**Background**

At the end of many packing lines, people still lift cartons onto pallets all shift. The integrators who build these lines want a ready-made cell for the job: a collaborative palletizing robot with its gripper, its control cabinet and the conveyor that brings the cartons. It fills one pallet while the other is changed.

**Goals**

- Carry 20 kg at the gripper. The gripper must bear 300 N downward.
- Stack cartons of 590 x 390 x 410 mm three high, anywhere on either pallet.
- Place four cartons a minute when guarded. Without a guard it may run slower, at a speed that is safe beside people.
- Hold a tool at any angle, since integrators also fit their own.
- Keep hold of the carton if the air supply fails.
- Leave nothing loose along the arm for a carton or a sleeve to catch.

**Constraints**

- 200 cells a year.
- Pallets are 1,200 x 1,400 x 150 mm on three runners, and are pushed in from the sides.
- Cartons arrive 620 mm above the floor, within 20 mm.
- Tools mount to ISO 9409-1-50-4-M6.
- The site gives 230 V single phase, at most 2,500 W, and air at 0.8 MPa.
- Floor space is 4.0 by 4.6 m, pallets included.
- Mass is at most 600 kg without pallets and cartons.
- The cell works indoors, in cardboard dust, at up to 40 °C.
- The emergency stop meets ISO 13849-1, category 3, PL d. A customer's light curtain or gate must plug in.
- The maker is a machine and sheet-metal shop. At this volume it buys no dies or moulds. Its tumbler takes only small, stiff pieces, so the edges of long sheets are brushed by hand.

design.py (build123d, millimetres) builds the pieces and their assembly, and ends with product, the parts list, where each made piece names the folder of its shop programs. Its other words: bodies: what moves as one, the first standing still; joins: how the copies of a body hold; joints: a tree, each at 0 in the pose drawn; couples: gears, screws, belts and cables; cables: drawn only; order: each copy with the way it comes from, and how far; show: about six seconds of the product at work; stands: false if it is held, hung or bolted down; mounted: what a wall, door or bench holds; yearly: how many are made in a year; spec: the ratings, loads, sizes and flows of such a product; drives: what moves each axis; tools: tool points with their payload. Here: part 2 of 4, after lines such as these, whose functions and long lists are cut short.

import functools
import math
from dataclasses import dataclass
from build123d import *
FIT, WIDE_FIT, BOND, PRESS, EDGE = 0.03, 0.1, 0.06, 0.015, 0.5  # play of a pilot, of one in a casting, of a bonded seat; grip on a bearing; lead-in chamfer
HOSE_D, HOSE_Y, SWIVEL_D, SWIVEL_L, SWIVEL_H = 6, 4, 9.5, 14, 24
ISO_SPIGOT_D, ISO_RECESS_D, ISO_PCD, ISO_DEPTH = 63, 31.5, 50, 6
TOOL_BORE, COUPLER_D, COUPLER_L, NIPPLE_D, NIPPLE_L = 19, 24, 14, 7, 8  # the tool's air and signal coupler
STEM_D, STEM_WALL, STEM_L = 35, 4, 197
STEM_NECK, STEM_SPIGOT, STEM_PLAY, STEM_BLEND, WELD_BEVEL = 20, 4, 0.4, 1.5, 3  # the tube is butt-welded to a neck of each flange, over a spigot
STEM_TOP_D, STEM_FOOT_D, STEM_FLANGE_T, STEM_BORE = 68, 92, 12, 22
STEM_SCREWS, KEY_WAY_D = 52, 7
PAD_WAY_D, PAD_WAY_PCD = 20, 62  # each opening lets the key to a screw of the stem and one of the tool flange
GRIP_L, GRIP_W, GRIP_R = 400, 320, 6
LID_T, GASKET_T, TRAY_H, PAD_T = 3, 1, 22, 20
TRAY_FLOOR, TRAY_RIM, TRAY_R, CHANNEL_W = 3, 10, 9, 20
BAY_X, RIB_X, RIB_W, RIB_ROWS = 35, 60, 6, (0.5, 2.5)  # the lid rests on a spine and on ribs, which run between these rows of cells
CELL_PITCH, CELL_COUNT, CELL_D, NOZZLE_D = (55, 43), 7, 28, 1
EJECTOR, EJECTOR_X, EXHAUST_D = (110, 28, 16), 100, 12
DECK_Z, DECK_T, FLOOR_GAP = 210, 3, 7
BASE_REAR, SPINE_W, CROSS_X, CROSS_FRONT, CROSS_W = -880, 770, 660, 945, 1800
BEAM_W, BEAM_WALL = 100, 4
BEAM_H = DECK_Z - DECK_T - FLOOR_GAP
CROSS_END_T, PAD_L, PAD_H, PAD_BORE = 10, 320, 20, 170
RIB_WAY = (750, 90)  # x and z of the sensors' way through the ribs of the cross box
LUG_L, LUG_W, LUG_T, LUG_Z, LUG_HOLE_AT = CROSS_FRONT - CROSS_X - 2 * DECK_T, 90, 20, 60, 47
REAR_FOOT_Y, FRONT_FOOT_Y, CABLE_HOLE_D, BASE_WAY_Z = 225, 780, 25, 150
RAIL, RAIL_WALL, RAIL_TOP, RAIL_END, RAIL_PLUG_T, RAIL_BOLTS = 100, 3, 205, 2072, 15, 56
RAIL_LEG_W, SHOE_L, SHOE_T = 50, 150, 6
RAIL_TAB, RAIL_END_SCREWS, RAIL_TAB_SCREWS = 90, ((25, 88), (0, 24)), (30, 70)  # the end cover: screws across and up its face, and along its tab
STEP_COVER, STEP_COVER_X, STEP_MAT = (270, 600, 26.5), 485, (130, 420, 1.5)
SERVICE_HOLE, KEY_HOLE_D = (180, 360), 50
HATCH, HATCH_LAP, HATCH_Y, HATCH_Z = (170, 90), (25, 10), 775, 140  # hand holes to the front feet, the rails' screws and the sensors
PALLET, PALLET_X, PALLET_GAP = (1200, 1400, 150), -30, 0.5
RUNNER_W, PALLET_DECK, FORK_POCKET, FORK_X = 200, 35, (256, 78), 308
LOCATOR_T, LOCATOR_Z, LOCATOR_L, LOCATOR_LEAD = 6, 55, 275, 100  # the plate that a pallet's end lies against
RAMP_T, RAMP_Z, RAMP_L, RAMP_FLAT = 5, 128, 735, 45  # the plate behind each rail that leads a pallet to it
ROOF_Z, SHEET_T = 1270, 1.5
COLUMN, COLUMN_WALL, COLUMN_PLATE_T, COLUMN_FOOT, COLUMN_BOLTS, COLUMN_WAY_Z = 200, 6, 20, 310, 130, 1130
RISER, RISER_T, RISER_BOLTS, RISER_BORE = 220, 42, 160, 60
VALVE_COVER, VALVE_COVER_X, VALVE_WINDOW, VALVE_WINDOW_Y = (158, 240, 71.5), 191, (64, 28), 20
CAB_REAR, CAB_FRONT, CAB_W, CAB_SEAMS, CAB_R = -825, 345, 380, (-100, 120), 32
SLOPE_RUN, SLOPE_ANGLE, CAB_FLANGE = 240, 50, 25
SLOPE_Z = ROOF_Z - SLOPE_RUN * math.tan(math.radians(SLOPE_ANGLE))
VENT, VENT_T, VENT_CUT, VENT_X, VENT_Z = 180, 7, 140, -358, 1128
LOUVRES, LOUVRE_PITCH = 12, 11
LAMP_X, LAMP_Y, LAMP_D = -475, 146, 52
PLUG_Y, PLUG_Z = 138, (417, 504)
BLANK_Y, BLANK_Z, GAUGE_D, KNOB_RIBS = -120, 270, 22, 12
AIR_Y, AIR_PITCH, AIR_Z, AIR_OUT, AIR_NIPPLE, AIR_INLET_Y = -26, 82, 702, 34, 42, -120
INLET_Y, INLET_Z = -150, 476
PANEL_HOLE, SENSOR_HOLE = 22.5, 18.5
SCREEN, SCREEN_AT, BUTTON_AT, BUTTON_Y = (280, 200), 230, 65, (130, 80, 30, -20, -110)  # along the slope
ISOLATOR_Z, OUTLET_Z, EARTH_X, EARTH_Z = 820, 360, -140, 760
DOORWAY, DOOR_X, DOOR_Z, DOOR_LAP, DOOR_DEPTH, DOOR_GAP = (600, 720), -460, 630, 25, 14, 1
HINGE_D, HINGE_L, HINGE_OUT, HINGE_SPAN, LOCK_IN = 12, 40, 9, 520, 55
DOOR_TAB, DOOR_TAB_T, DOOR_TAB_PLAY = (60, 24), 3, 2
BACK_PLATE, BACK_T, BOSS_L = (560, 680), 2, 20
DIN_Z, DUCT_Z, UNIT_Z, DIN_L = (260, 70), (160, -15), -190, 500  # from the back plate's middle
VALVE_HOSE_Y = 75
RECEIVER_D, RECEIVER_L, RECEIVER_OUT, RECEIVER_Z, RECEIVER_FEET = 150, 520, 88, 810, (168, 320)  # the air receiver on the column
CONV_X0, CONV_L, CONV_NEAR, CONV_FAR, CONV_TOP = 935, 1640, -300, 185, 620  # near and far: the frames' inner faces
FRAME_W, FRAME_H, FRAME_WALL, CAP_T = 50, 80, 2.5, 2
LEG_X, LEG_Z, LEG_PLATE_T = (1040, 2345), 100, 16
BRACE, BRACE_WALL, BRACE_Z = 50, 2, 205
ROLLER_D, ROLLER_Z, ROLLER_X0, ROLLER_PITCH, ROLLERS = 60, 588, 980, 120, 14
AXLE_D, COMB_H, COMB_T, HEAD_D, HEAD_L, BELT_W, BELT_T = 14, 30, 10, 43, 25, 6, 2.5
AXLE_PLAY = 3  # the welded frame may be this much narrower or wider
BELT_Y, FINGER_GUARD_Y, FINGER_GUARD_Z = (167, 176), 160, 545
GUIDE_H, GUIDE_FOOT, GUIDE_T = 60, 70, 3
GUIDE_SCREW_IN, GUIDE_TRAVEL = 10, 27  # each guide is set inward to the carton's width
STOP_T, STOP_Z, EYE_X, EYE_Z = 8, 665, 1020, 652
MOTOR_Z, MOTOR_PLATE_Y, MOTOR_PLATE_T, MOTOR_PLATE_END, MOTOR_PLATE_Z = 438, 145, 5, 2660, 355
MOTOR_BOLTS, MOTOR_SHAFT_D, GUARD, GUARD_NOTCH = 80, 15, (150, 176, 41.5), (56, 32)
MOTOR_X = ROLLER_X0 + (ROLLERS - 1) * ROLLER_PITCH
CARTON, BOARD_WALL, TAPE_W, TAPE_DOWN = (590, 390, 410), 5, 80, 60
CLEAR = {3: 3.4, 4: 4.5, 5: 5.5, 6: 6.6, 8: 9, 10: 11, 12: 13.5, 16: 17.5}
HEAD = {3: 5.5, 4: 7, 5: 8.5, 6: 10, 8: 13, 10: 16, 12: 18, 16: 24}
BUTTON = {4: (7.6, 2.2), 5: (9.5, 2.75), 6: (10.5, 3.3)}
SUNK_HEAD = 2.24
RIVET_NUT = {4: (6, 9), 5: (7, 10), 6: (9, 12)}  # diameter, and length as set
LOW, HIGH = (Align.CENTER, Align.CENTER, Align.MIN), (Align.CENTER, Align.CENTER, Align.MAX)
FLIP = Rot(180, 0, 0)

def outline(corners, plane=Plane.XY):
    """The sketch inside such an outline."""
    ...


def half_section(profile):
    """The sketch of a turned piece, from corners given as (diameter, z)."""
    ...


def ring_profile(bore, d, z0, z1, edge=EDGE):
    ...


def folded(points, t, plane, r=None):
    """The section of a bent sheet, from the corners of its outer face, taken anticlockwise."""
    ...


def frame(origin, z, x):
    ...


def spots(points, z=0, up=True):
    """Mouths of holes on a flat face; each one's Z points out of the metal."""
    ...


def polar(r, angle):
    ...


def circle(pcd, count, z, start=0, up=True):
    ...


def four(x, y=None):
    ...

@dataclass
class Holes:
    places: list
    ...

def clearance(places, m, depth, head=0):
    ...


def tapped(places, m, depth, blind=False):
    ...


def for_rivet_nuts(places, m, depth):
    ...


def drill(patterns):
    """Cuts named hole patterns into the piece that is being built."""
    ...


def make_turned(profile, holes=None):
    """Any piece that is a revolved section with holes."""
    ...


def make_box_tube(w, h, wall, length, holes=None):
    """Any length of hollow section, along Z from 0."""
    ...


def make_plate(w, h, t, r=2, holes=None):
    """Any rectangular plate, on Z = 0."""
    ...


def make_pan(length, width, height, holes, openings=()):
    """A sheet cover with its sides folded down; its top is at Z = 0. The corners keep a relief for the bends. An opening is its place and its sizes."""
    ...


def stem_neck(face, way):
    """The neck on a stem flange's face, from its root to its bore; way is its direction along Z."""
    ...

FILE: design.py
SEAL_D, SEAL_T, SEAL_ROOM, SENSOR_LEAD_D, SENSOR_LEAD_Y = 34, 6, 5, 3, -7


def make_tool_socket():
    """In the tool flange: the tool's air and four contacts, made as the gripper is put on."""
    return make_turned([(NIPPLE_D, 0, EDGE), (COUPLER_D, 0, EDGE), (COUPLER_D, COUPLER_L, EDGE), (HOSE_D - 2, COUPLER_L), (HOSE_D - 2, NIPPLE_L), (NIPPLE_D, NIPPLE_L)],
                       {"contacts": Holes(spots([(0, SENSOR_LEAD_Y - 1)], up=False), 5, NIPPLE_L)})


def make_tool_plug():
    """Its mate in the stem's top."""
    nipple = NIPPLE_D - WIDE_FIT
    with BuildPart() as piece:
        revolve(half_section([(HOSE_D - 2, -COUPLER_L), (COUPLER_D, -COUPLER_L, EDGE), (COUPLER_D, 0, EDGE), (nipple, 0), (nipple, NIPPLE_L, EDGE), (HOSE_D - 2, NIPPLE_L)]), Axis.Z)
        with Locations((0, SENSOR_LEAD_Y - 1)):
            Cylinder(2.4, NIPPLE_L - 1, align=LOW)
    return piece.part


STEM_TUBE_L = STEM_L - 2 * (STEM_FLANGE_T + STEM_NECK)


def make_stem_tube():
    return make_turned(ring_profile(STEM_D - 2 * STEM_WALL, STEM_D, 0, STEM_TUBE_L, 0))


def key_ways(top):
    """A straight key reaches the screws of the tool flange through these, from under the pad."""
    return Holes(circle(ISO_PCD, 4, top, 45), KEY_WAY_D, top)


def stem_foot_holes():
    return {"screws": tapped(spots(four(STEM_SCREWS), up=False), 6, STEM_FLANGE_T), "keys": key_ways(STEM_FLANGE_T)}


def stem_foot_profile():
    return [(SEAL_D, 0, EDGE), (STEM_FOOT_D, 0, EDGE), (STEM_FOOT_D, STEM_FLANGE_T, 1), *stem_neck(STEM_FLANGE_T, 1), (STEM_BORE, SEAL_ROOM), (SEAL_D, SEAL_ROOM)]


def make_stem_foot():
    return make_turned(stem_foot_profile(), stem_foot_holes())


def make_stem_seal():
    """Squeezed between the stem's foot and the lid, it shuts the vacuum chamber round the hose and the sensor's lead."""
    ways = {"hose": Holes(spots([(0, 0)], SEAL_T), HOSE_D + 0.1, SEAL_T), "lead": Holes(spots([(0, SENSOR_LEAD_Y)], SEAL_T), SENSOR_LEAD_D + 0.1, SEAL_T)}
    return make_turned([(0, 0), (SEAL_D, 0, 1), (SEAL_D, SEAL_T, 1), (0, SEAL_T)], ways)


def rim_points():
    x, y = GRIP_L - TRAY_RIM, GRIP_W - TRAY_RIM
    return [*four(x - 20, y), *four(x / 3, y), *four(x, y / 3)]


def cell_points():
    steps = [k - (CELL_COUNT - 1) / 2 for k in range(CELL_COUNT)]
    return [(i * CELL_PITCH[0], k * CELL_PITCH[1]) for i in steps for k in steps]


def tray_pockets():
    """Middle, length and width of the vacuum chambers: the middle one, the channel across it, two headers, and the bays between the ribs."""
    end, half = GRIP_L / 2 - TRAY_RIM, GRIP_W / 2 - TRAY_RIM
    ribs = sorted(side * row * CELL_PITCH[1] for row in RIB_ROWS for side in (-1, 1))
    bays = zip([-half, *(y + RIB_W / 2 for y in ribs)], [*(y - RIB_W / 2 for y in ribs), half])
    return [(0, 0, CHANNEL_W, 2 * half), (0, 0, 2 * RIB_X, CHANNEL_W), *((side * (BAY_X + RIB_X) / 2, 0, RIB_X - BAY_X, 2 * half) for side in (-1, 1)),
            *((side * (BAY_X + end) / 2, (low + high) / 2, end - BAY_X, high - low) for low, high in bays for side in (-1, 1))]


def vacuum_tray_holes():
    return {"lid": tapped(spots(rim_points(), TRAY_H), 4, 10, blind=True), "stem": clearance(spots(four(STEM_SCREWS), up=False), 6, TRAY_H, head=7), "keys": key_ways(TRAY_H),
            "nozzles": Holes(spots(cell_points(), 0, up=False), NOZZLE_D, TRAY_FLOOR)}  # they throttle the cells that a carton leaves open


def make_vacuum_tray():
    with BuildPart() as piece:
        with BuildSketch():
            RectangleRounded(GRIP_L, GRIP_W, GRIP_R)
        extrude(amount=TRAY_H)
        with BuildSketch(Plane.XY.offset(TRAY_FLOOR)):
            for x, y, length, width in tray_pockets():
                with Locations((x, y)):
                    RectangleRounded(length, width, TRAY_R)
        extrude(amount=TRAY_H, mode=Mode.SUBTRACT)
        drill(vacuum_tray_holes())
    return piece.part


def ejector_holes():
    return {"screws": tapped(spots([(-35, 0), (46, 0)]), 4, 10), "exhaust": Holes(spots([(26, 0)]), EXHAUST_D, 12)}


def lid_holes():
    over = Pos(EJECTOR_X, 0, LID_T)
    return {"rim": clearance(spots(rim_points(), LID_T), 4, LID_T), "stem": clearance(spots(four(STEM_SCREWS), LID_T), 6, LID_T), "keys": key_ways(LID_T),
            "hose": Holes(spots([(0, 0)], LID_T), CHANNEL_W, LID_T),
            "ejector": clearance([over * p for p in ejector_holes()["screws"].places], 4, LID_T), "exhaust": Holes([over * p for p in ejector_holes()["exhaust"].places], EXHAUST_D, LID_T)}


def make_vacuum_lid():
    return make_plate(GRIP_L, GRIP_W, LID_T, GRIP_R, lid_holes())


def make_lid_gasket():
    """Lies on rim, spine and ribs, and covers the ejector's bay, where it seals screws and exhaust."""
    with BuildPart() as piece:
        with BuildSketch(Plane.XY.offset(LID_T)):
            RectangleRounded(GRIP_L, GRIP_W, GRIP_R)
            for x, y, length, width in tray_pockets():
                if abs(x) > RIB_X and (x < 0 or y):
                    with Locations((x, y)):
                        RectangleRounded(length, width, TRAY_R, mode=Mode.SUBTRACT)
        extrude(amount=-GASKET_T)
        drill(lid_holes())
    return piece.part


def make_foam_pad():
    return make_plate(GRIP_L, GRIP_W, PAD_T, GRIP_R, {"cells": Holes(spots(cell_points(), PAD_T), CELL_D, PAD_T), "keys": Holes(circle(PAD_WAY_PCD, 4, PAD_T, 45), PAD_WAY_D, PAD_T)})


def make_ejector():
    """Hangs under the lid, draws from the chamber through its non-return valve and blows out through the lid."""
    with BuildPart() as piece:
        Box(*EJECTOR, align=HIGH)
        with Locations(frame((-EJECTOR[0] / 2, 0, -EJECTOR[2] + 5), (-1, 0, 0), (0, 1, 0))):
            Cylinder(4.5, 6, align=LOW)
        drill(ejector_holes())
    return piece.part


# ================================================================ base
SIDE_BEAM_L = CROSS_X - BASE_REAR - DECK_T
BEARER_L = SPINE_W - 2 * BEAM_W
BEAM_Y = (SPINE_W - BEAM_W) / 2
DECK_SCREW_X = (-800, -330, 130, 600)
CABINET_SCREW_X = (-720, -460, -280)  # within reach of the doorway
DECK_WAY_X, STEP_POST_Y = 300, 250
CROSS_MID = (CROSS_X + CROSS_FRONT) / 2
SENSOR_Y, SENSOR_Z = (SPINE_W + RUNNER_W) / 2 + PALLET_GAP, 90  # facing the end of a pallet's inner runner


def side_beam_holes():
    return {"deck": for_rivet_nuts([frame((0, BEAM_H / 2, x - BASE_REAR - DECK_T), (0, 1, 0), (1, 0, 0)) for x in DECK_SCREW_X], 6, BEAM_WALL)}


def make_side_beam():
    return make_box_tube(BEAM_W, BEAM_H, BEAM_WALL, SIDE_BEAM_L, side_beam_holes())


def make_bearer():
    return make_box_tube(BEAM_W, BEAM_H, BEAM_WALL, BEARER_L)


def make_base_rear_plate():
    return make_plate(SPINE_W, BEAM_H, DECK_T)


def column_bolt_points():
    return [(i * COLUMN_BOLTS, k * COLUMN_BOLTS) for i in (-1, 0, 1) for k in (-1, 0, 1) if i or k]


def pad_holes():
    return {"column": tapped(spots(column_bolt_points(), PAD_H), 16, PAD_H), "middle": Holes(spots([(0, 0)], PAD_H), PAD_BORE, PAD_H)}


def make_column_pad():
    return make_plate(PAD_L, PAD_L, PAD_H, 5, pad_holes())


def lug_holes():
    return {"foot": tapped(spots([(LUG_L / 2 - LUG_HOLE_AT, 0)], LUG_T), 20, LUG_T)}


def make_foot_lug():
    return make_plate(LUG_L, LUG_W, LUG_T, 3, lug_holes())


def behind_cross_box(y, z):
    return frame((CROSS_X, y, z), (-1, 0, 0), (0, 1, 0))


HATCH_PLACES = [behind_cross_box(side * HATCH_Y, HATCH_Z) for side in (-1, 1)]
HATCH_SCREWS = [(side * (HATCH[0] + HATCH_LAP[0]) / 2, 0) for side in (-1, 1)]


def cross_box_holes():
    return {"sensors": Holes([behind_cross_box(side * SENSOR_Y, SENSOR_Z) for side in (-1, 1)], SENSOR_HOLE, DECK_T),
            "hatches": for_rivet_nuts([place * p for place in HATCH_PLACES for p in spots(HATCH_SCREWS)], 5, DECK_T),
            "cables": Holes([behind_cross_box(0, BASE_WAY_Z), frame((CROSS_FRONT, CONV_FAR + FRAME_W + 15, BASE_WAY_Z), (1, 0, 0), (0, 1, 0))], CABLE_HOLE_D, DECK_T)}


def make_cross_box():
    with BuildPart() as piece:
        extrude(folded([(CROSS_FRONT, FLOOR_GAP), (CROSS_FRONT, DECK_Z), (CROSS_X, DECK_Z), (CROSS_X, FLOOR_GAP)], DECK_T, Plane.XZ), CROSS_W / 2, both=True)
        with BuildSketch(*map(Plane, HATCH_PLACES)):
            RectangleRounded(*HATCH, 15)
        extrude(amount=-DECK_T, mode=Mode.SUBTRACT)
        drill(cross_box_holes())
    return piece.part


def hatch_holes():
    return {"screws": clearance(spots(HATCH_SCREWS, SHEET_T), 5, SHEET_T)}


def make_hatch():
    return make_plate(HATCH[0] + 2 * HATCH_LAP[0], HATCH[1] + 2 * HATCH_LAP[1], SHEET_T, 10, hatch_holes())


def make_hole_plug():
    """Shuts the way of a key to a rear foot, or the spare cable entry in the cabinet's front."""
    return make_turned([(0, 1.5), (KEY_HOLE_D + 5, 1.5, 1), (KEY_HOLE_D + 5, 0), (KEY_HOLE_D + 1, 0), (KEY_HOLE_D + 1, -8, 1), (KEY_HOLE_D - 5, -8), (KEY_HOLE_D - 5, -1), (0, -1)])


def cross_end_holes():
    x, z = CROSS_FRONT - RAIL / 2 - CROSS_MID, RAIL_TOP - RAIL / 2 - FLOOR_GAP - BEAM_H / 2
    return {"rail": clearance(spots([(x + u, z + v) for u, v in four(RAIL_BOLTS)], CROSS_END_T), 10, CROSS_END_T)}


def make_cross_end():
    return make_plate(LUG_L, BEAM_H, CROSS_END_T, DECK_T + 1, cross_end_holes())


RIB_YS = [side * (BEAM_Y + k * (BEAM_W - BEAM_WALL) / 2) for side in (-1, 1) for k in (-1, 1)]


def cross_rib_holes():
    return {"cables": Holes(spots([(RIB_WAY[0] - CROSS_MID, RIB_WAY[1] - FLOOR_GAP - BEAM_H / 2)], DECK_T), CABLE_HOLE_D, DECK_T)}


def make_cross_rib():
    """Carries a web of a side beam on through the cross box to its front wall, which stands on the feet."""
    return make_plate(LUG_L, BEAM_H, DECK_T, DECK_T + 1, cross_rib_holes())


LOCATE_X = PALLET_X + PALLET[0] / 2 + PALLET_GAP


def make_pallet_locator():
    """In the corner between side beam and cross box. It keeps the pallet off its sensor."""
    depth = CROSS_X - LOCATE_X
    with BuildPart() as piece:
        extrude(outline([(0, 0), (0, LOCATOR_L), (-10, LOCATOR_L), (-depth, LOCATOR_L - LOCATOR_LEAD, -20), (-depth, 0)]), LOCATOR_T / 2, both=True)
    return piece.part


def make_pallet_ramp():
    """A pallet that is pushed in along the rail runs up it to the locator's line."""
    depth = CROSS_FRONT - RAIL - LOCATE_X
    with BuildPart() as piece:
        extrude(outline([(0, 0), (0, RAMP_L), (-3, RAMP_L), (-depth, RAMP_FLAT, -40), (-depth, 0, -10)]), RAMP_T / 2, both=True)
    return piece.part


def deck_holes():
    return {"beams": clearance(spots([(x, side * BEAM_Y) for x in DECK_SCREW_X for side in (-1, 1)], DECK_T), 6, DECK_T),
            "column": clearance(spots(column_bolt_points(), DECK_T), 16, DECK_T),
            "cabinet": for_rivet_nuts(spots([(x, side * (CAB_W / 2 - CAB_FLANGE + 9)) for x in CABINET_SCREW_X for side in (-1, 1)], DECK_T), 6, DECK_T),
            "cover": for_rivet_nuts(spots([(STEP_COVER_X, side * STEP_POST_Y) for side in (-1, 1)], DECK_T), 5, DECK_T),
            "feet": Holes(spots([(BASE_REAR + DECK_T + LUG_HOLE_AT, side * REAR_FOOT_Y) for side in (-1, 1)], DECK_T), KEY_HOLE_D, DECK_T),
            "cables": Holes(spots([(DECK_WAY_X, 0)], DECK_T), CABLE_HOLE_D, DECK_T)}


def make_deck():
    with BuildPart() as piece:
        with BuildSketch():
            with Locations(((BASE_REAR + CROSS_X) / 2, 0)):
                RectangleRounded(CROSS_X - BASE_REAR, SPINE_W, 2)
            with Locations((STEP_COVER_X, 0)):
                RectangleRounded(*SERVICE_HOLE, 20, mode=Mode.SUBTRACT)
        extrude(amount=DECK_T)
        drill(deck_holes())
    return piece.part


def step_cover_holes():
    return {"posts": clearance(spots([(0, side * STEP_POST_Y) for side in (-1, 1)]), 5, SHEET_T)}


def make_step_cover():
    return make_pan(*STEP_COVER, step_cover_holes())


RAIL_L = RAIL_END - CROSS_W / 2 - RAIL_PLUG_T - RAIL_WALL  # short of its leg's face, to clear the bend of the end cover
RAIL_LEG_L = RAIL_TOP - RAIL - SHOE_T


def rail_end_holes():
    """In the end cover Y runs out along the rail, from the rail's end."""
    return {"face": clearance([frame((x, RAIL_WALL, z), (0, 1, 0), (1, 0, 0)) for x, z in RAIL_END_SCREWS], 6, RAIL_WALL),
            "tab": clearance(spots([(0, -y) for y in RAIL_TAB_SCREWS], RAIL_TOP + RAIL_WALL), 6, RAIL_WALL)}


def rail_holes():
    return {"cover": for_rivet_nuts([frame((0, RAIL / 2, RAIL_L + RAIL_WALL - y), (0, 1, 0), (1, 0, 0)) for y in RAIL_TAB_SCREWS], 6, RAIL_WALL)}


def make_rail():
    return make_box_tube(RAIL, RAIL, RAIL_WALL, RAIL_L, rail_holes())


def rail_root_holes():
    return {"base": tapped(spots(four(RAIL_BOLTS), RAIL_PLUG_T), 10, RAIL_PLUG_T)}


def make_rail_root():
    return make_plate(RAIL, RAIL, RAIL_PLUG_T, 2 * RAIL_WALL, rail_root_holes())


def rail_leg_holes():
    return {"cover": for_rivet_nuts([frame((x, RAIL_LEG_W / 2, z - SHOE_T), (0, 1, 0), (1, 0, 0)) for x, z in RAIL_END_SCREWS], 6, RAIL_WALL)}


def make_rail_leg():
    return make_box_tube(RAIL, RAIL_LEG_W, RAIL_WALL, RAIL_LEG_L, rail_leg_holes())


def make_rail_end():
    """Covers the ends of rail and leg; its tab lies on the rail."""
    top = RAIL_TOP + RAIL_WALL
    with BuildPart() as piece:
        extrude(folded([(RAIL_WALL, SHOE_T + 1), (RAIL_WALL, top), (-RAIL_TAB, top)], RAIL_WALL, Plane.YZ), RAIL / 2, both=True)
        drill(rail_end_holes())
    return piece.part


def make_rail_shoe():
    return make_plate(SHOE_L, RAIL_LEG_W + 2 * RAIL_WALL, SHOE_T, 4, {"anchor": Holes(spots([(24 - SHOE_L / 2, 0)], SHOE_T), 13, SHOE_T)})


def make_pallet():
    length, width, height = PALLET
    with BuildPart() as piece:
        with Locations((0, 0, height)):
            Box(length, width, PALLET_DECK, align=HIGH)
        with GridLocations(0, (width - RUNNER_W) / 2, 1, 3):
            Box(length, RUNNER_W, height - PALLET_DECK, align=LOW)
        with Locations((-FORK_X, 0, height - PALLET_DECK - 5), (FORK_X, 0, height - PALLET_DECK - 5)):
            Box(FORK_POCKET[0], width, FORK_POCKET[1], align=HIGH, mode=Mode.SUBTRACT)
    return piece.part


# ================================================================ column
COLUMN_L = ROOF_Z - DECK_Z - 2 * COLUMN_PLATE_T


def column_holes():
    z = COLUMN_WAY_Z - DECK_Z - COLUMN_PLATE_T
    feet = [frame((COLUMN / 2, y, RECEIVER_Z + up - DECK_Z - COLUMN_PLATE_T), (1, 0, 0), (0, 1, 0)) for y, up in four(*RECEIVER_FEET)]
    return {"cables": Holes([frame((side * COLUMN / 2, 0, z), (side, 0, 0), (0, 1, 0)) for side in (-1, 1)], CABLE_HOLE_D, COLUMN_WALL), "receiver": tapped(feet, 5, COLUMN_WALL)}


def make_column():
    return make_box_tube(COLUMN, COLUMN, COLUMN_WALL, COLUMN_L, column_holes())


def column_foot_holes():
    return {"bolts": clearance(spots(column_bolt_points(), COLUMN_PLATE_T), 16, COLUMN_PLATE_T), "vent": Holes(spots([(0, 0)], COLUMN_PLATE_T), PAD_BORE, COLUMN_PLATE_T)}


def make_column_foot():
    return make_plate(COLUMN_FOOT, COLUMN_FOOT, COLUMN_PLATE_T, 15, column_foot_holes())


def column_head_holes():
    return {"riser": tapped(spots(four(RISER_BOLTS), COLUMN_PLATE_T), 12, COLUMN_PLATE_T), "cables": Holes(spots([(0, 0)], COLUMN_PLATE_T), RISER_BORE, COLUMN_PLATE_T)}


def make_column_head():
    return make_plate(COLUMN + 10, COLUMN + 10, COLUMN_PLATE_T, 8, column_head_holes())


ON_COLUMN = frame((COLUMN / 2, 0, RECEIVER_Z), (1, 0, 0), (0, 1, 0))
RECEIVER_FOOT_T, RECEIVER_PORT = 3, 24


def receiver_holes():
    return {"screws": clearance(spots(four(*RECEIVER_FEET), RECEIVER_FOOT_T), 5, RECEIVER_FOOT_T)}


def make_receiver():
    """Y is up and Z out of the column. The air comes in below, through the non-return valve, and leaves at the top, beside the pressure switch."""
    half, port = RECEIVER_L / 2, RECEIVER_L / 2 + RECEIVER_PORT
    with BuildPart() as piece:
        with Locations(*[(0, side * RECEIVER_FEET[1] / 2) for side in (-1, 1)]):
            Box(RECEIVER_FEET[0] + 16, 30, RECEIVER_FOOT_T, align=LOW)
            Box(60, 4, RECEIVER_OUT - RECEIVER_D / 4, align=LOW)
        with Locations(frame((0, 0, RECEIVER_OUT), (0, 1, 0), (1, 0, 0))):
            add(make_turned([(0, -port), (20, -port), (20, -half), (RECEIVER_D, -half, -40), (RECEIVER_D, half, -40), (20, half), (20, port), (0, port)]))
        with Locations((22, half + 10, RECEIVER_OUT)):
            Box(30, 24, 30)
        drill(receiver_holes())
    return piece.part


# ================================================================ cabinet
SIDE_Y = CAB_W / 2
ROOF_LINE = [(CAB_REAR + SLOPE_RUN, ROOF_Z), (CAB_REAR, SLOPE_Z)]
ON_ROOF = Pos(0, 0, ROOF_Z)
ON_SLOPE = frame((CAB_REAR, 0, SLOPE_Z), (-polar(1, SLOPE_ANGLE)[1], 0, polar(1, SLOPE_ANGLE)[0]), (0, -1, 0))
ON_REAR = frame((CAB_REAR, 0, 0), (-1, 0, 0), (0, -1, 0))
ON_FRONT = frame((CAB_FRONT, 0, 0), (1, 0, 0), (0, 1, 0))
ON_NEAR = frame((0, -SIDE_Y, 0), (0, -1, 0), (1, 0, 0))
ON_FAR = frame((0, SIDE_Y, 0), (0, 1, 0), (-1, 0, 0))
FAN_PLACE, OUTLET_PLACE, SCREEN_PLACE = ON_NEAR * Pos(VENT_X, VENT_Z), ON_REAR * Pos(0, OUTLET_Z), ON_SLOPE * Pos(0, SCREEN_AT)
AIR_PLACE, VALVE_PLACE = ON_FRONT * Pos(AIR_Y, AIR_Z), ON_ROOF * Pos(VALVE_COVER_X, 0)
SCREEN_CUT, VALVE_POST_Y = (SCREEN[0] - 36, SCREEN[1] - 36), 100
VALVE, AIR_BRACKET_T = (34, 70, 44), 2


def behind(place, holes, t=SHEET_T):
    """Clearance holes in a panel for the screws that come from behind it into a unit's threads."""
    return clearance([place * Pos(p.position.X, p.position.Y, -t) * FLIP for p in holes.places], holes.d, t)


def under(place, holes, m):
    """Holes in a panel for the rivet nuts that a unit is screwed to from outside."""
    return for_rivet_nuts([place * Pos(p.position.X, p.position.Y) for p in holes.places], m, SHEET_T)


def screen_holes():
    return {"screws": tapped(spots(four(SCREEN[0] - 18, SCREEN[1] - 18), 0, up=False), 4, 6)}


def regulator_holes():
    return {"screws": clearance(spots([(AIR_PITCH / 2, side * 26) for side in (-1, 1)], AIR_BRACKET_T), 5, AIR_BRACKET_T)}


def valve_holes():
    return {"screws": clearance(spots([(0, -20), (0, 20)], VALVE[2]), 4, VALVE[2])}


def side_holes(side):
    places = [Pos(x, side * (SIDE_Y - CAB_FLANGE + 9), DECK_Z + SHEET_T) for x in CABINET_SCREW_X]
    return {"deck": clearance(places, 6, SHEET_T)}


def make_side_panel(side):
    """Near side (-1) with the fan, far side (1) with the doorway; a flange at the foot is screwed to the deck."""
    y, bend = side * SIDE_Y, 2 * SHEET_T
    corners = [(CAB_REAR, DECK_Z), (CAB_SEAMS[0], DECK_Z), (CAB_SEAMS[0], ROOF_Z), *[(*p, -bend) for p in ROOF_LINE]]
    section = [(y - side * CAB_FLANGE, DECK_Z), (y, DECK_Z), (y, ROOF_Z)][::side]
    with BuildPart() as piece:
        extrude(folded(section, SHEET_T, Plane.YZ), -CAB_REAR, both=True)
        extrude(outline(corners, Plane.XZ), CAB_W, both=True, mode=Mode.INTERSECT)
        with Locations((CAB_REAR, 0, DECK_Z)):  # room for the rear wall
            Box(2 * bend, CAB_W + 2, 2 * (bend + 1), mode=Mode.SUBTRACT)
        with BuildSketch(Plane(FAN_PLACE if side < 0 else ON_FAR * Pos(-DOOR_X, DOOR_Z))):
            RectangleRounded(*((VENT_CUT, VENT_CUT) if side < 0 else DOORWAY), 4)
        extrude(amount=-SHEET_T, mode=Mode.SUBTRACT)
        drill(side_holes(side))
    return piece.part


def make_column_panel():
    """The strip of each side wall between its two seams."""
    with BuildPart() as piece:
        Box(CAB_SEAMS[1] - CAB_SEAMS[0], ROOF_Z - DECK_Z, SHEET_T, align=HIGH)
    return piece.part


def front_holes():
    return {"plugs": Holes([ON_FRONT * Pos(side * PLUG_Y, z) for z in PLUG_Z for side in (-1, 1)], PANEL_HOLE, SHEET_T),
            "air": Holes([ON_FRONT * Pos(AIR_INLET_Y, AIR_Z - 30)], PANEL_HOLE, SHEET_T), "spare": Holes([ON_FRONT * Pos(BLANK_Y, BLANK_Z)], KEY_HOLE_D, SHEET_T),
            "regulator": under(AIR_PLACE, regulator_holes()["screws"], 5), "hose": Holes([AIR_PLACE * Pos(AIR_PITCH, 0)], 12, SHEET_T)}


def make_front_panel():
    with BuildPart() as piece:
        wrap = [(CAB_SEAMS[1], -SIDE_Y), (CAB_FRONT, -SIDE_Y), (CAB_FRONT, SIDE_Y), (CAB_SEAMS[1], SIDE_Y)]
        extrude(folded(wrap, SHEET_T, Plane.XY.offset(DECK_Z), CAB_R - SHEET_T), ROOF_Z - DECK_Z, dir=(0, 0, 1))
        drill(front_holes())
    return piece.part


def roof_holes():
    return {"lamps": Holes([ON_ROOF * Pos(LAMP_X, side * LAMP_Y) for side in (-1, 1)], PANEL_HOLE, SHEET_T),
            "buttons": Holes([ON_SLOPE * Pos(y, BUTTON_AT) for y in BUTTON_Y], PANEL_HOLE, SHEET_T),
            "mains": Holes([ON_REAR * Pos(0, ISOLATOR_Z), ON_REAR * Pos(-INLET_Y, INLET_Z)], PANEL_HOLE, SHEET_T),
            "screen": behind(SCREEN_PLACE, screen_holes()["screws"]), "valve": under(VALVE_PLACE, valve_holes()["screws"], 4),
            "posts": under(VALVE_PLACE, valve_cover_holes()["posts"], 5),
            "hoses": Holes([VALVE_PLACE * Pos(0, side * VALVE_HOSE_Y) for side in (-1, 1)], CABLE_HOLE_D, SHEET_T)}


def make_roof():
    """Roof, sloped desk and rear wall in one strip between the side panels."""
    y, front, r = SIDE_Y - SHEET_T, CAB_FRONT - SHEET_T, CAB_R - SHEET_T
    with BuildPart() as piece:
        extrude(folded([(front, ROOF_Z), *ROOF_LINE, (CAB_REAR, DECK_Z)], SHEET_T, Plane.XZ), y, both=True)
        fillet(piece.edges().filter_by(Axis.Z).group_by(Axis.X)[-1], r)
        for place, size in ((ON_ROOF, (RISER - 4, RISER - 4)), (SCREEN_PLACE, SCREEN_CUT), (OUTLET_PLACE, (VENT_CUT, VENT_CUT))):
            with BuildSketch(Plane(place)):
                RectangleRounded(*size, 4)
            extrude(amount=-SHEET_T, mode=Mode.SUBTRACT)
        drill(roof_holes())
    return piece.part


def valve_cover_holes():
    return {"posts": clearance(spots([(0, side * VALVE_POST_Y) for side in (-1, 1)]), 5, SHEET_T)}


def make_valve_cover():
    """The valve vents through the window in its front."""
    window = frame((VALVE_COVER[0] / 2, VALVE_WINDOW_Y, 14 + VALVE_WINDOW[1] / 2 - VALVE_COVER[2]), (1, 0, 0), (0, 1, 0))
    return make_pan(*VALVE_COVER, valve_cover_holes(), [(window, VALVE_WINDOW)])


DOOR = (DOORWAY[0] + 2 * DOOR_LAP, DOORWAY[1] + 2 * DOOR_LAP, DOOR_DEPTH)
DOOR_GASKET_W, DOOR_GASKET_T = 12, DOOR_DEPTH + DOOR_GAP - SHEET_T + 0.3  # 20 thick when free, and drawn as the shut door squeezes it


def door_holes():
    return {"lock": Holes(spots([(DOOR[0] / 2 - LOCK_IN, 0)]), PANEL_HOLE, SHEET_T)}


def make_door():
    return make_pan(*DOOR, door_holes())


def make_door_tab():
    """Reaches under the doorway's top edge, so that the shut door can't be lifted off its hinges."""
    return make_plate(*DOOR_TAB, DOOR_TAB_T)


def make_door_gasket():
    with BuildPart() as piece:
        with BuildSketch():
            RectangleRounded(*(size + 8 + 2 * DOOR_GASKET_W for size in DOORWAY), 10)
            RectangleRounded(*(size + 8 for size in DOORWAY), 4, mode=Mode.SUBTRACT)
        extrude(amount=DOOR_GASKET_T)
    return piece.part

def make_hinge_half(pin):
    """A weld-on lift-off hinge along Z: the pin half's foot points to -Y, the socket half's to -X."""
    with BuildPart() as piece:
        Cylinder(HINGE_D / 2, HINGE_L, align=HIGH if pin else LOW)
        if pin:
            Box(6, HINGE_OUT, HINGE_L, align=(Align.CENTER, Align.MAX, Align.MAX))
            Cylinder(2.9, 25, align=LOW)
        else:
            Box(HINGE_D / 2 + 1, 5, HINGE_L, align=(Align.MAX, Align.CENTER, Align.MIN))
            Cylinder(3, 27, align=LOW, mode=Mode.SUBTRACT)
    return piece.part


CAM_L, CAM_T, CAM_SQUARE = 42, 6, 8
LOCK_REACH = DOOR_DEPTH + DOOR_GAP + SHEET_T
LOCK_END, LOCK_THREAD = LOCK_REACH + CAM_T - 0.3, 14


def make_lock_barrel():
    return make_turned([(12.1, -LOCK_REACH + 0.1), (22, -LOCK_REACH + 0.1), (22, 0), (28, 0), (28, 4, 1), (12.1, 4)])


def make_lock_spindle():
    with BuildPart() as piece:
        revolve(half_section([(0, -LOCK_REACH), (12, -LOCK_REACH), (12, 4.1), (18, 4.1), (18, 7), (0, 7)]), Axis.Z)
        with Locations((0, 0, 7)):
            Box(8, 8, 7, align=LOW)
        with Locations((0, 0, -LOCK_END)):
            Box(CAM_SQUARE, CAM_SQUARE, CAM_T, align=LOW)
            Cylinder(3, LOCK_THREAD, align=LOW, mode=Mode.SUBTRACT)
    return piece.part


def make_lock_cam():
    """Its flanks are ramps that draw the door onto its gasket."""
    with BuildPart() as piece:
        with BuildSketch():
            with Locations((CAM_L / 2, 0)):
                SlotCenterToCenter(CAM_L, 22)
            Rectangle(CAM_SQUARE + 0.1, CAM_SQUARE + 0.1, mode=Mode.SUBTRACT)
        extrude(amount=CAM_T)
        for side in (1, -1):
            extrude(outline([(2 * side, 0), (12 * side, 0), (12 * side, CAM_T - 1)], Plane.YZ.offset(12)), CAM_L, dir=(1, 0, 0), mode=Mode.SUBTRACT)
    return piece.part


def make_earth_stud():
    return make_turned([(0, 0), (12, 0), (12, 1.5), (6, 1.5), (6, 16, 0.6), (0, 16)])


def make_earth_lug():
    with BuildPart() as piece:
        with BuildSketch():
            with Locations((-7, 0)):
                SlotCenterToCenter(14, 11)
            Circle(3.2, mode=Mode.SUBTRACT)
        extrude(amount=1)
        with Locations(frame((-11, 0, 3), (-1, 0, 0), (0, 1, 0))):
            Cylinder(2.6, 9, align=LOW)
    return piece.part


def make_lock_washer():
    return make_turned(ring_profile(6.4, 11, 0, 0.7, 0))


def make_cable_bush():
    return make_turned([(21, 2, 1), (30, 2, 1), (30, 0), (CABLE_HOLE_D + 1, 0), (CABLE_HOLE_D + 1, -8, 1), (21, -8, 0.5)])


CLIP_OUT = 5  # a cable's middle above the face that it is clipped to


def make_cable_clip():
    """An adhesive mount with its tie; the cable runs along X."""
    with BuildPart() as piece:
        Box(25, 25, 1, align=LOW)
        Box(5, 12, 2 * CLIP_OUT, align=LOW)
        with Locations(Pos(0, 0, CLIP_OUT) * Rot(0, 90, 0)):
            Cylinder(3.6, 5, mode=Mode.SUBTRACT)
    return piece.part


# Switchgear on EN 60715 rail: name, what it is, rail, x, width, height, depth, finish, grams
DIN_UNITS = [("Main breaker", "circuit breaker 2-pole C16 230 V", 0, 210, 36, 85, 72, "#e6e6e2 plastic", 240),
             ("Contactor", "safety contactor 3-pole with mirror contact, 50 A at 48 V DC, coil 24 V", 0, (150, 95), 45, 80, 92, "#4a4d52 plastic", 480),
             ("Safety relay", "two-channel safety relay 24 V, category 3 PL d, with contacts delayed 0.3 s", 0, 30, 45, 100, 112, "#e8c414 plastic", 350),
             ("Control supply", "power supply 230 V to 24 V 10 A", 0, -50, 63, 124, 114, "#9a9ea4 plastic", 1000),
             ("Conveyor inverter", "inverter 230 V 0.4 kW with safe torque off", 0, -160, 72, 128, 120, "#2e3136 plastic", 900),
             ("Terminal row", "terminal blocks 10 mm2, 57 A, with earth and diode terminals", 1, 130, 180, 56, 48, "#8c9096 plastic", 500),
             ("Arm fuse", "fuse holder 10 x 38 with fuse 25 A gG, 48 V", 1, 15, 18, 80, 62, "#e6e6e2 plastic", 70),
             ("Control fuses", "four fuse terminals 5 x 20 with fuses 2 A, 48 V", 1, -15, 36, 72, 56, "#8c9096 plastic", 80),
             ("Brake chopper", "braking chopper 48 V, on at 52 V, with 300 W resistor", 1, -120, 140, 100, 70, "aluminium", 1100),
             ("Battery buffer", "uninterruptible supply 24 V 5 A with battery 1.3 Ah", 1, -215, 44, 110, 110, "#9a9ea4 plastic", 900)]
# Units on the plate itself: name, what it is, x, width, height, depth, grams
PLATE_UNITS = [("Arm supply", "power supply 230 V to 48 V 2000 W", 160, 178, 250, 64, 4000), ("Controller", "robot controller 24 V 60 W, CAN, 32 inputs and 32 outputs", -100, 260, 230, 90, 3800)]
DIN_SCREWS = [(-DIN_L / 2 + 10, 0), (DIN_L / 2 - 10, 0)]


def back_plate_holes():
    rows = [(x, y + z) for z in (*DIN_Z, *DUCT_Z) for x, y in DIN_SCREWS]
    ears = [(unit[2] + x, UNIT_Z + y) for unit in PLATE_UNITS for x, y in four(unit[3] - 30, unit[4] + 14)]
    return {"bosses": clearance(spots(four(BACK_PLATE[0] - 30, BACK_PLATE[1] - 30), BACK_T), 6, BACK_T), "units": for_rivet_nuts(spots(rows + ears, BACK_T), 4, BACK_T)}


def make_back_plate():
    return make_plate(*BACK_PLATE, BACK_T, 5, back_plate_holes())


def make_weld_boss():
    return make_turned(ring_profile(6, 16, 0, BOSS_L, 0))


def rail_screw_holes(t):
    return {"screws": clearance(spots(DIN_SCREWS, t), 4, t)}


def make_din_rail():
    """EN 60715, 35 x 7.5."""
    half = [(13.5, 0), (13.5, 6.5), (17.5, 6.5), (17.5, 7.5), (12.5, 7.5), (12.5, 1)]
    with BuildPart() as piece:
        extrude(outline(half + [(-y, z) for y, z in half[::-1]], Plane.YZ), DIN_L / 2, both=True)
        drill(rail_screw_holes(1))
    return piece.part


def make_din_unit(width, height, depth):
    """A housing whose hooks catch behind the rail's lips."""
    half = [(17.55, 7.5), (17.55, 6.45), (17, 6.45), (18, 4), (height / 2, 4), (height / 2, 0.7 * depth), (22, 0.7 * depth), (22, depth)]
    with BuildPart() as piece:
        extrude(outline(half + [(-y, z) for y, z in half[::-1]], Plane.YZ), width / 2, both=True)
    return piece.part


def make_wire_duct():
    with BuildPart() as piece:
        extrude(outline([(15, 0), (15, 50), (13, 50), (13, 2), (-13, 2), (-13, 50), (-15, 50), (-15, 0)], Plane.YZ), DIN_L / 2, both=True)
        with Locations((0, 0, 12)):
            with GridLocations(30, 0, 16, 1):
                Box(10, 40, 50, align=LOW, mode=Mode.SUBTRACT)
        drill(rail_screw_holes(2))
    return piece.part


def unit_holes(width, height):
    return {"screws": clearance(spots(four(width - 30, height + 14), 2), 4, 2)}


def make_plate_unit(width, height, depth):
    with BuildPart() as piece:
        Box(width, height, depth, align=LOW)
        Box(width, height + 28, 2, align=LOW)
        drill(unit_holes(width, height))
    return piece.part


def make_vent(depth):
    """A filter frame with sloping louvres; the fan sits in the deep one. Two spring tongues catch behind the panel."""
    half = VENT_CUT / 2
    tongue = [(half - 2, 0), (half - 0.2, 0), (half - 0.2, -SHEET_T - 0.1), (half + 0.7, -SHEET_T - 0.1), (half - 0.6, -8), (half - 2, -8)]
    with BuildPart() as piece:
        with BuildSketch():
            RectangleRounded(VENT, VENT, 5)
        extrude(amount=VENT_T)
        with BuildSketch():
            RectangleRounded(VENT_CUT - 2, VENT_CUT - 2, 6)
            RectangleRounded(VENT_CUT - 6, VENT_CUT - 6, 4, mode=Mode.SUBTRACT)
        extrude(amount=-depth)
        for side in (1, -1):
            extrude(outline([(side * x, z) for x, z in tongue], Plane.XZ), 15, both=True)
        for k in range(LOUVRES):
            y = LOUVRE_PITCH * (k - LOUVRES / 2)
            extrude(outline([(y, VENT_T), (y + 6, 0), (y + 11, 0), (y + 5, VENT_T)], Plane.YZ), half - 4, both=True, mode=Mode.SUBTRACT)
    return piece.part


def make_screen():
    with BuildPart() as piece:
        with BuildSketch():
            RectangleRounded(*SCREEN, 6)
        extrude(amount=8)
        with Locations((0, 0, 7)):
            Box(SCREEN[0] - 50, SCREEN[1] - 50, 1, align=LOW, mode=Mode.SUBTRACT)
        with BuildSketch():
            RectangleRounded(SCREEN_CUT[0] - 2, SCREEN_CUT[1] - 2, 4)
        extrude(amount=-36)
        drill(screen_holes())
    return piece.part


def make_panel_device(head, depth, d=22):
    """A device for a round panel hole: the outline of its head above Z = 0, and a threaded neck below."""
    return make_turned([(0, -depth), (d - 3, -depth), (d - 3, -12), (d, -12), (d, 0), *head, (0, head[-1][1])])


def make_panel_nut(d):
    with BuildPart() as piece:
        with BuildSketch():
            RegularPolygon((d + 6) / 2, 6, major_radius=False)
            Circle(d / 2, mode=Mode.SUBTRACT)
        extrude(amount=4)
    return piece.part


def make_lamp_dome():
    return make_turned([(0, 0), (LAMP_D, 0), (LAMP_D, 30, -24), (0, 30)])


def make_isolator():
    with BuildPart() as piece:
        add(make_panel_device([(64, 0), (64, 8, 2)], 55))
        with Locations((0, 0, 8)):
            Box(14, 56, 22, align=LOW)
    return piece.part


def make_air_inlet():
    """A bulkhead fitting whose elbow leads into the regulator."""
    with BuildPart() as piece:
        add(make_panel_device([(28, 0), (28, 8), (16, 8), (16, AIR_OUT + 8)], 26))
        with Locations(frame((0, 0, AIR_OUT), (0, 1, 0), (1, 0, 0))):
            Cylinder(8, 38, align=LOW)
        with Locations(frame((0, 30, AIR_OUT), (1, 0, 0), (0, 1, 0))):
            Cylinder(7, AIR_Y - AIR_NIPPLE - AIR_INLET_Y, align=LOW)
    return piece.part


def make_air_body():
    """Filter-regulator and lubricator blocks; Y is up, Z out of the wall."""
    with BuildPart() as piece:
        with Locations((0, 0, 0), (AIR_PITCH, 0, 0)):
            Box(64, 68, 2 * AIR_OUT - 6, align=LOW)
        chamfer(piece.edges().filter_by(Axis.Y).group_by(Axis.Z)[-1], 9)
        with Locations(frame((-AIR_NIPPLE, 0, AIR_OUT), (1, 0, 0), (0, 1, 0))):
            Cylinder(13, AIR_PITCH + AIR_NIPPLE, align=LOW)
        with Locations((AIR_PITCH / 2, 0, 0)):
            Box(AIR_PITCH, 68, AIR_BRACKET_T, align=LOW)
        drill(regulator_holes())
    return piece.part


def make_air_knob(d, height, ribs=0):
    with BuildPart() as piece:
        revolve(half_section([(0, 0), (d, 0), (d, height, 2), (0, height)]), Axis.Z)
        if ribs:
            with Locations((0, 0, height / 4)):
                with PolarLocations(d / 2 + 1, ribs):
                    Cylinder(3, height, align=LOW, mode=Mode.SUBTRACT)
    return piece.part


def make_gauge():
    return make_turned([(0, 0), (GAUGE_D, 0), (GAUGE_D, 6, 1), (GAUGE_D - 4, 6), (GAUGE_D - 4, 5), (0, 5)])


def make_air_bowl():
    return make_turned([(44, 0), (50, 0), (50, 98, -16), (0, 98), (0, 95), (44, 95, -13)])


def make_valve():
    with BuildPart() as piece:
        Box(*VALVE, align=LOW)
        with Locations((17, 0, 8)):
            Box(40, 26, 30, align=(Align.MIN, Align.CENTER, Align.MIN))
        drill(valve_holes())
    return piece.part


# ================================================================ conveyor
FRAME_L = CONV_L - 2 * CAP_T
FRAME_Z = CONV_TOP - FRAME_H / 2
LEG_L = CONV_TOP - FRAME_H - LEG_Z
ROLLER_XS = [ROLLER_X0 + k * ROLLER_PITCH for k in range(ROLLERS)]
GUIDE_SCREW_AT = (-720, -240, 240, 720)  # from the conveyor's middle
LONG_BRACE_L, CROSS_BRACE_L = LEG_X[1] - LEG_X[0] - FRAME_H, CONV_FAR - CONV_NEAR


def along_frame(x):
    return x - CONV_X0 - CAP_T


def frame_holes(far):
    """In a side frame's section X points to the far side and Y up."""
    holes = {"guide": for_rivet_nuts([frame((-GUIDE_SCREW_IN if far else GUIDE_SCREW_IN, FRAME_H / 2, FRAME_L / 2 + x), (0, 1, 0), (1, 0, 0)) for x in GUIDE_SCREW_AT], 6, FRAME_WALL)}
    if far:
        wall = lambda x: [frame((x, ROLLER_Z - FRAME_Z, along_frame(at)), (1, 0, 0), (0, 1, 0)) for at in ROLLER_XS]
        holes |= {"key": Holes(wall(FRAME_W / 2), 16, FRAME_WALL), "axles": clearance(wall(FRAME_WALL - FRAME_W / 2), 8, FRAME_WALL)}
    return holes


def make_side_frame(far):
    return make_box_tube(FRAME_W, FRAME_H, FRAME_WALL, FRAME_L, frame_holes(far))


def make_axle_comb():
    """Welded inside the near frame: the axles drop into its slots, which the guide then covers."""
    with BuildPart() as piece:
        with BuildSketch():
            with Locations(((ROLLER_XS[0] + ROLLER_XS[-1]) / 2, 0)):
                RectangleRounded(ROLLER_XS[-1] - ROLLER_XS[0] + COMB_H, COMB_H, 3)
            with Locations(*[(x, -COMB_H / 2) for x in ROLLER_XS]):
                SlotCenterToCenter(COMB_H, AXLE_D + 0.3, rotation=90, mode=Mode.SUBTRACT)
        extrude(amount=COMB_T)
    return piece.part


def make_finger_guard():
    """With the far frame and its guide it boxes the roller belts in."""
    x0, x1 = ROLLER_XS[0] - ROLLER_D / 2 - 4, ROLLER_XS[-1] - ROLLER_D / 2
    with BuildPart() as piece:
        extrude(folded([(FINGER_GUARD_Y, CONV_TOP - 2), (FINGER_GUARD_Y, FINGER_GUARD_Z), (CONV_FAR, FINGER_GUARD_Z)], SHEET_T, Plane.YZ.offset(x0)), x1 - x0, dir=(1, 0, 0))
        with BuildSketch(Plane.XZ.offset(-FINGER_GUARD_Y)):
            with Locations(*[(x, ROLLER_Z + FRAME_H / 2) for x in ROLLER_XS[:-1]]):
                SlotCenterToCenter(FRAME_H, HEAD_D + 3, rotation=90)
        extrude(amount=-SHEET_T, mode=Mode.SUBTRACT)
    return piece.part


def make_nip_guard():
    """Carries the finger guard on round the driven roller's head, and down to the belt guard."""
    x0, x1, low, top, corner = MOTOR_X - ROLLER_D / 2, MOTOR_X + ROLLER_D / 2 + 2, CONV_TOP - FRAME_H - 1, CONV_TOP - 2, 2 * SHEET_T + 0.5
    web = FINGER_GUARD_Y + SHEET_T
    with BuildPart() as piece:
        extrude(folded([(MOTOR_PLATE_Y, low), (web, low), (web, top)], SHEET_T, Plane.YZ.offset(x0)), x1 - corner - x0, dir=(1, 0, 0))
        extrude(folded([(x0, FINGER_GUARD_Y), (x1, FINGER_GUARD_Y), (x1, CONV_FAR)], SHEET_T, Plane.XY.offset(low + corner)), top - low - corner, dir=(0, 0, 1))
        with BuildSketch(Plane.XZ.offset(-FINGER_GUARD_Y)):
            with Locations((MOTOR_X, ROLLER_Z + FRAME_H / 2)):
                SlotCenterToCenter(FRAME_H, HEAD_D + 3, rotation=90)
        extrude(amount=-SHEET_T, mode=Mode.SUBTRACT)
    return piece.part


def make_frame_cap():
    return make_plate(FRAME_W, FRAME_H, CAP_T, 2 * FRAME_WALL)


def make_leg():
    return make_box_tube(FRAME_H, FRAME_W, FRAME_WALL, LEG_L)


def leg_plate_holes():
    return {"foot": tapped(spots([(0, 0)], LEG_PLATE_T), 16, LEG_PLATE_T)}


def make_leg_plate():
    return make_plate(FRAME_H, FRAME_W, LEG_PLATE_T, 2 * FRAME_WALL, leg_plate_holes())


def make_brace(length):
    return make_box_tube(BRACE, BRACE, BRACE_WALL, length)


GUIDE_SCREWS = spots([(x, GUIDE_FOOT - FRAME_W / 2 - GUIDE_SCREW_IN) for x in GUIDE_SCREW_AT], GUIDE_T)
EYE_PLACE = frame((EYE_X - CONV_X0 - CONV_L / 2, 0, EYE_Z - CONV_TOP), (0, -1, 0), (1, 0, 0))


def make_guide(far):
    with BuildPart() as piece:
        extrude(folded([(0, GUIDE_H), (0, 0), (GUIDE_FOOT, 0)], GUIDE_T, Plane.YZ), CONV_L / 2, both=True)
        fillet(piece.edges().filter_by(Axis.Y).group_by(Axis.Z)[-1], 5)
        with BuildSketch():
            with Locations(*[(p.position.X, p.position.Y + GUIDE_TRAVEL / 2) for p in GUIDE_SCREWS]):
                SlotCenterToCenter(GUIDE_TRAVEL, CLEAR[6], rotation=90)
        extrude(amount=GUIDE_T, mode=Mode.SUBTRACT)
        drill({"eye": Holes([EYE_PLACE], SENSOR_HOLE, GUIDE_T)} if far else {})
    return piece.part


def make_carton_stop():
    """Welded between the frames, 5 from the first roller; its upper part stands between the guides."""
    low, high, y = CONV_TOP - FRAME_H + 8, CONV_TOP - 8, CROSS_BRACE_L / 2
    neck = y - (GUIDE_FOOT - FRAME_W) - GUIDE_TRAVEL - 3
    half = [(y, low), (y, high), (neck, high, -3), (neck, STOP_Z, -8)]
    with BuildPart() as piece:
        extrude(outline(half + [(-p[0], *p[1:]) for p in half[::-1]]), STOP_T, dir=(0, 0, 1))
    return piece.part


ON_MOTOR_PLATE = frame((MOTOR_X, MOTOR_PLATE_Y + MOTOR_PLATE_T, MOTOR_Z), (0, 1, 0), (-1, 0, 0))
GUARD_POSTS, GUARD_UP = [(-66, -20), (66, -20)], 12


def motor_plate_holes():
    on = lambda points: [ON_MOTOR_PLATE * p for p in spots(points)]
    return {"motor": clearance(on(four(MOTOR_BOLTS)), 8, MOTOR_PLATE_T), "shaft": Holes(on([(0, 0)]), 40.5, MOTOR_PLATE_T), "guard": tapped(on(GUARD_POSTS), 5, MOTOR_PLATE_T)}


def make_motor_plate():
    """Its flange is welded to the last far leg."""
    x = LEG_X[1] + FRAME_H / 2
    with BuildPart() as piece:
        extrude(folded([(x, CONV_FAR + FRAME_W - 10), (x, MOTOR_PLATE_Y), (MOTOR_PLATE_END, MOTOR_PLATE_Y)], MOTOR_PLATE_T, Plane.XY.offset(MOTOR_PLATE_Z)),
                CONV_TOP - FRAME_H - 10 - MOTOR_PLATE_Z, dir=(0, 0, 1))
        drill(motor_plate_holes())
    return piece.part


def guard_holes():
    return {"posts": clearance(spots([(x, y - GUARD_UP) for x, y in GUARD_POSTS]), 5, SHEET_T)}


def make_belt_guard():
    notch = frame((0, GUARD[1] / 2, -GUARD[2]), (0, 1, 0), (1, 0, 0))
    return make_pan(*GUARD, guard_holes(), [(notch, (GUARD_NOTCH[0], 2 * GUARD_NOTCH[1]))])


def gearmotor_holes():
    return {"screws": tapped(spots(four(MOTOR_BOLTS)), 8, 18)}


def make_gearmotor():
    """Gear head, motor and fan cowl; the shaft leaves along +Z."""
    with BuildPart() as piece:
        with BuildSketch():
            RectangleRounded(116, 116, 8)
        extrude(amount=-62)
        Cylinder(52, 190, align=HIGH)
        with BuildSketch(Plane.XY.offset(-190)):
            RectangleRounded(122, 122, 8)
        extrude(amount=-55)
        with Locations((0, 46, -90)):
            Box(36, 22, 44, align=(Align.CENTER, Align.MIN, Align.CENTER))
        Cylinder(20, 3, align=LOW)
        with Locations((0, 0, 3)):
            Cylinder(MOTOR_SHAFT_D / 2 + 0.05, 43, align=HIGH, mode=Mode.SUBTRACT)
        drill(gearmotor_holes())
    return piece.part


PULLEY_Z, PULLEY_L, PULLEY_SCREW_Z = 8, 30, 8  # the first from the gear head's face, the last from the pulley's end


def make_motor_shaft():
    with BuildPart() as piece:
        revolve(half_section([(0, -40), (MOTOR_SHAFT_D, -40), (MOTOR_SHAFT_D, PULLEY_Z + PULLEY_L, EDGE), (0, PULLEY_Z + PULLEY_L)]), Axis.Z)
        with Locations((MOTOR_SHAFT_D / 2 - 1, 0, PULLEY_Z)):
            Box(2, MOTOR_SHAFT_D, PULLEY_L, align=(Align.MIN, Align.CENTER, Align.MIN), mode=Mode.SUBTRACT)
    return piece.part


def pulley_holes():
    return {"set screw": tapped([Pos(HEAD_D / 2, 0, PULLEY_SCREW_Z) * Rot(0, 90, 0)], 6, (HEAD_D - MOTOR_SHAFT_D) / 2 + 1)}


def pulley_profile():
    """The belt's ribs are left off its crown."""
    return [(MOTOR_SHAFT_D + FIT, 0, EDGE), (HEAD_D, 0, EDGE), (HEAD_D, PULLEY_L - 3), (HEAD_D + 6, PULLEY_L - 3), (HEAD_D + 6, PULLEY_L, EDGE), (MOTOR_SHAFT_D + FIT, PULLEY_L, EDGE)]


def make_pulley():
    return make_turned(pulley_profile(), pulley_holes())


ROLLER_L = CROSS_BRACE_L - COMB_T - AXLE_PLAY - 6


def make_roller():
    """Tube, bearings and ribbed belt head; Z = 0 at the far frame, and the tube runs toward -Z."""
    end, bore = -3 - ROLLER_L, AXLE_D + 0.1
    return make_turned([(bore, -3), (HEAD_D, -3), (HEAD_D, -3 - HEAD_L), (ROLLER_D, -3 - HEAD_L, 2), (ROLLER_D, end, 2), (bore, end), (bore, end + 20),
                        (ROLLER_D - 4, end + 20), (ROLLER_D - 4, -HEAD_L - 20), (bore, -HEAD_L - 20)])


def make_roller_axle():
    tip, collar = AXLE_PLAY - CROSS_BRACE_L, -3.1 - ROLLER_L
    return make_turned([(0, tip), (AXLE_D, tip, EDGE), (AXLE_D, collar - 2), (AXLE_D + 4, collar - 2), (AXLE_D + 4, collar), (AXLE_D, collar),
                        (AXLE_D, -2.9), (AXLE_D + 4, -2.9), (AXLE_D + 4, 0), (8, 0), (8, -18), (0, -18)])


def make_belt(centres):
    with BuildPart() as piece:
        with BuildSketch():
            SlotCenterToCenter(centres, HEAD_D + 2 * BELT_T)
            SlotCenterToCenter(centres, HEAD_D, mode=Mode.SUBTRACT)
        extrude(amount=BELT_W / 2, both=True)
    return piece.part


def make_levelling_foot(m, height, anchored):
    """It is turned by the hexagon over its pad, or by the socket in its top. The anchor holes are."""
    with BuildPart() as piece:
        revolve(half_section([(0, 0), (80, 0, 1), (80, 24, 3), (m, 24), (m, height, 1), (0, height)]), Axis.Z)
        with BuildSketch(Plane.XY.offset(24)):
            RegularPolygon(0.75 * m, 6, major_radius=False)
        extrude(amount=10)
        with BuildSketch(Plane.XY.offset(height)):
            RegularPolygon(m / 4, 6, major_radius=False)
        extrude(amount=-m / 2, mode=Mode.SUBTRACT)
        drill({"anchors": clearance(spots([(0, -30), (0, 30)], 24), 8, 24)} if anchored else {})
    return piece.part


def make_carton():
    """Its top flaps gape at both ends, beside the tape."""
    length, width, height = CARTON
    with BuildPart() as piece:
        Box(*CARTON, align=LOW)
        with Locations((0, 0, BOARD_WALL)):
            Box(*(size - 2 * BOARD_WALL for size in CARTON), align=LOW, mode=Mode.SUBTRACT)
        with Locations(*[(x, y, height - BOARD_WALL - 1) for x, y in four(length, (width + TAPE_W) / 2 - BOARD_WALL)]):
            Box(BOARD_WALL, (width - TAPE_W) / 2 - BOARD_WALL, BOARD_WALL, align=HIGH, mode=Mode.SUBTRACT)
        with Locations(*[(side * length / 2, 0, height) for side in (-1, 1)]):
            Box(0.4, TAPE_W, TAPE_DOWN, align=HIGH)
    return piece.part


# ================================================================ standard fasteners
def make_screw(standard, m, length):
    shank = lambda top: [(0, -length), (m, -length, 0.1 * m), (m, top)]
    if standard == "ISO4762":
        profile, top, key = [*shank(0), (HEAD[m], 0), (HEAD[m], m, 0.1 * m), (0, m)], m, 0.8 * m
    elif standard == "ISO7380":
        d, top = BUTTON[m]
        profile, key = [*shank(0), (d, 0), (d, 0.15 * top), (0.8 * d, 0.65 * top), (0.45 * d, top), (0, top)], 0.6 * m
    elif standard == "ISO10642":
        profile, top, key = [*shank(-(SUNK_HEAD - 1) * m / 2), (SUNK_HEAD * m, 0), (0, 0)], 0, 0.6 * m
    else:
        profile, top, key = [*shank(0), (0, 0)], 0, 0.5 * m
    with BuildPart() as piece:
        revolve(half_section(profile), Axis.Z)
        with BuildSketch(Plane.XY.offset(top)):
            RegularPolygon(key / 2, 6, major_radius=False)
        extrude(amount=-0.4 * m, mode=Mode.SUBTRACT)
    return piece.part


def make_nut(m, height):
    with BuildPart() as piece:
        with BuildSketch():
            RegularPolygon(0.75 * m, 6, major_radius=False)
            Circle(m / 2, mode=Mode.SUBTRACT)
        extrude(amount=height)
    return piece.part


def make_rivet_nut(m):
    """Flush with its face at Z = 0. Its sunk head and the bulge behind the wall are left off."""
    d, length = RIVET_NUT[m]
    return make_turned([(m + 0.4, 0), (d, 0), (d, -length, 0.3), (m, -length), (m, -3), (m + 0.4, -3)])


def make_dowel(d, length):
    return make_turned([(0, 0), (d, 0, 0.1 * d), (d, length, 0.1 * d), (0, length)])
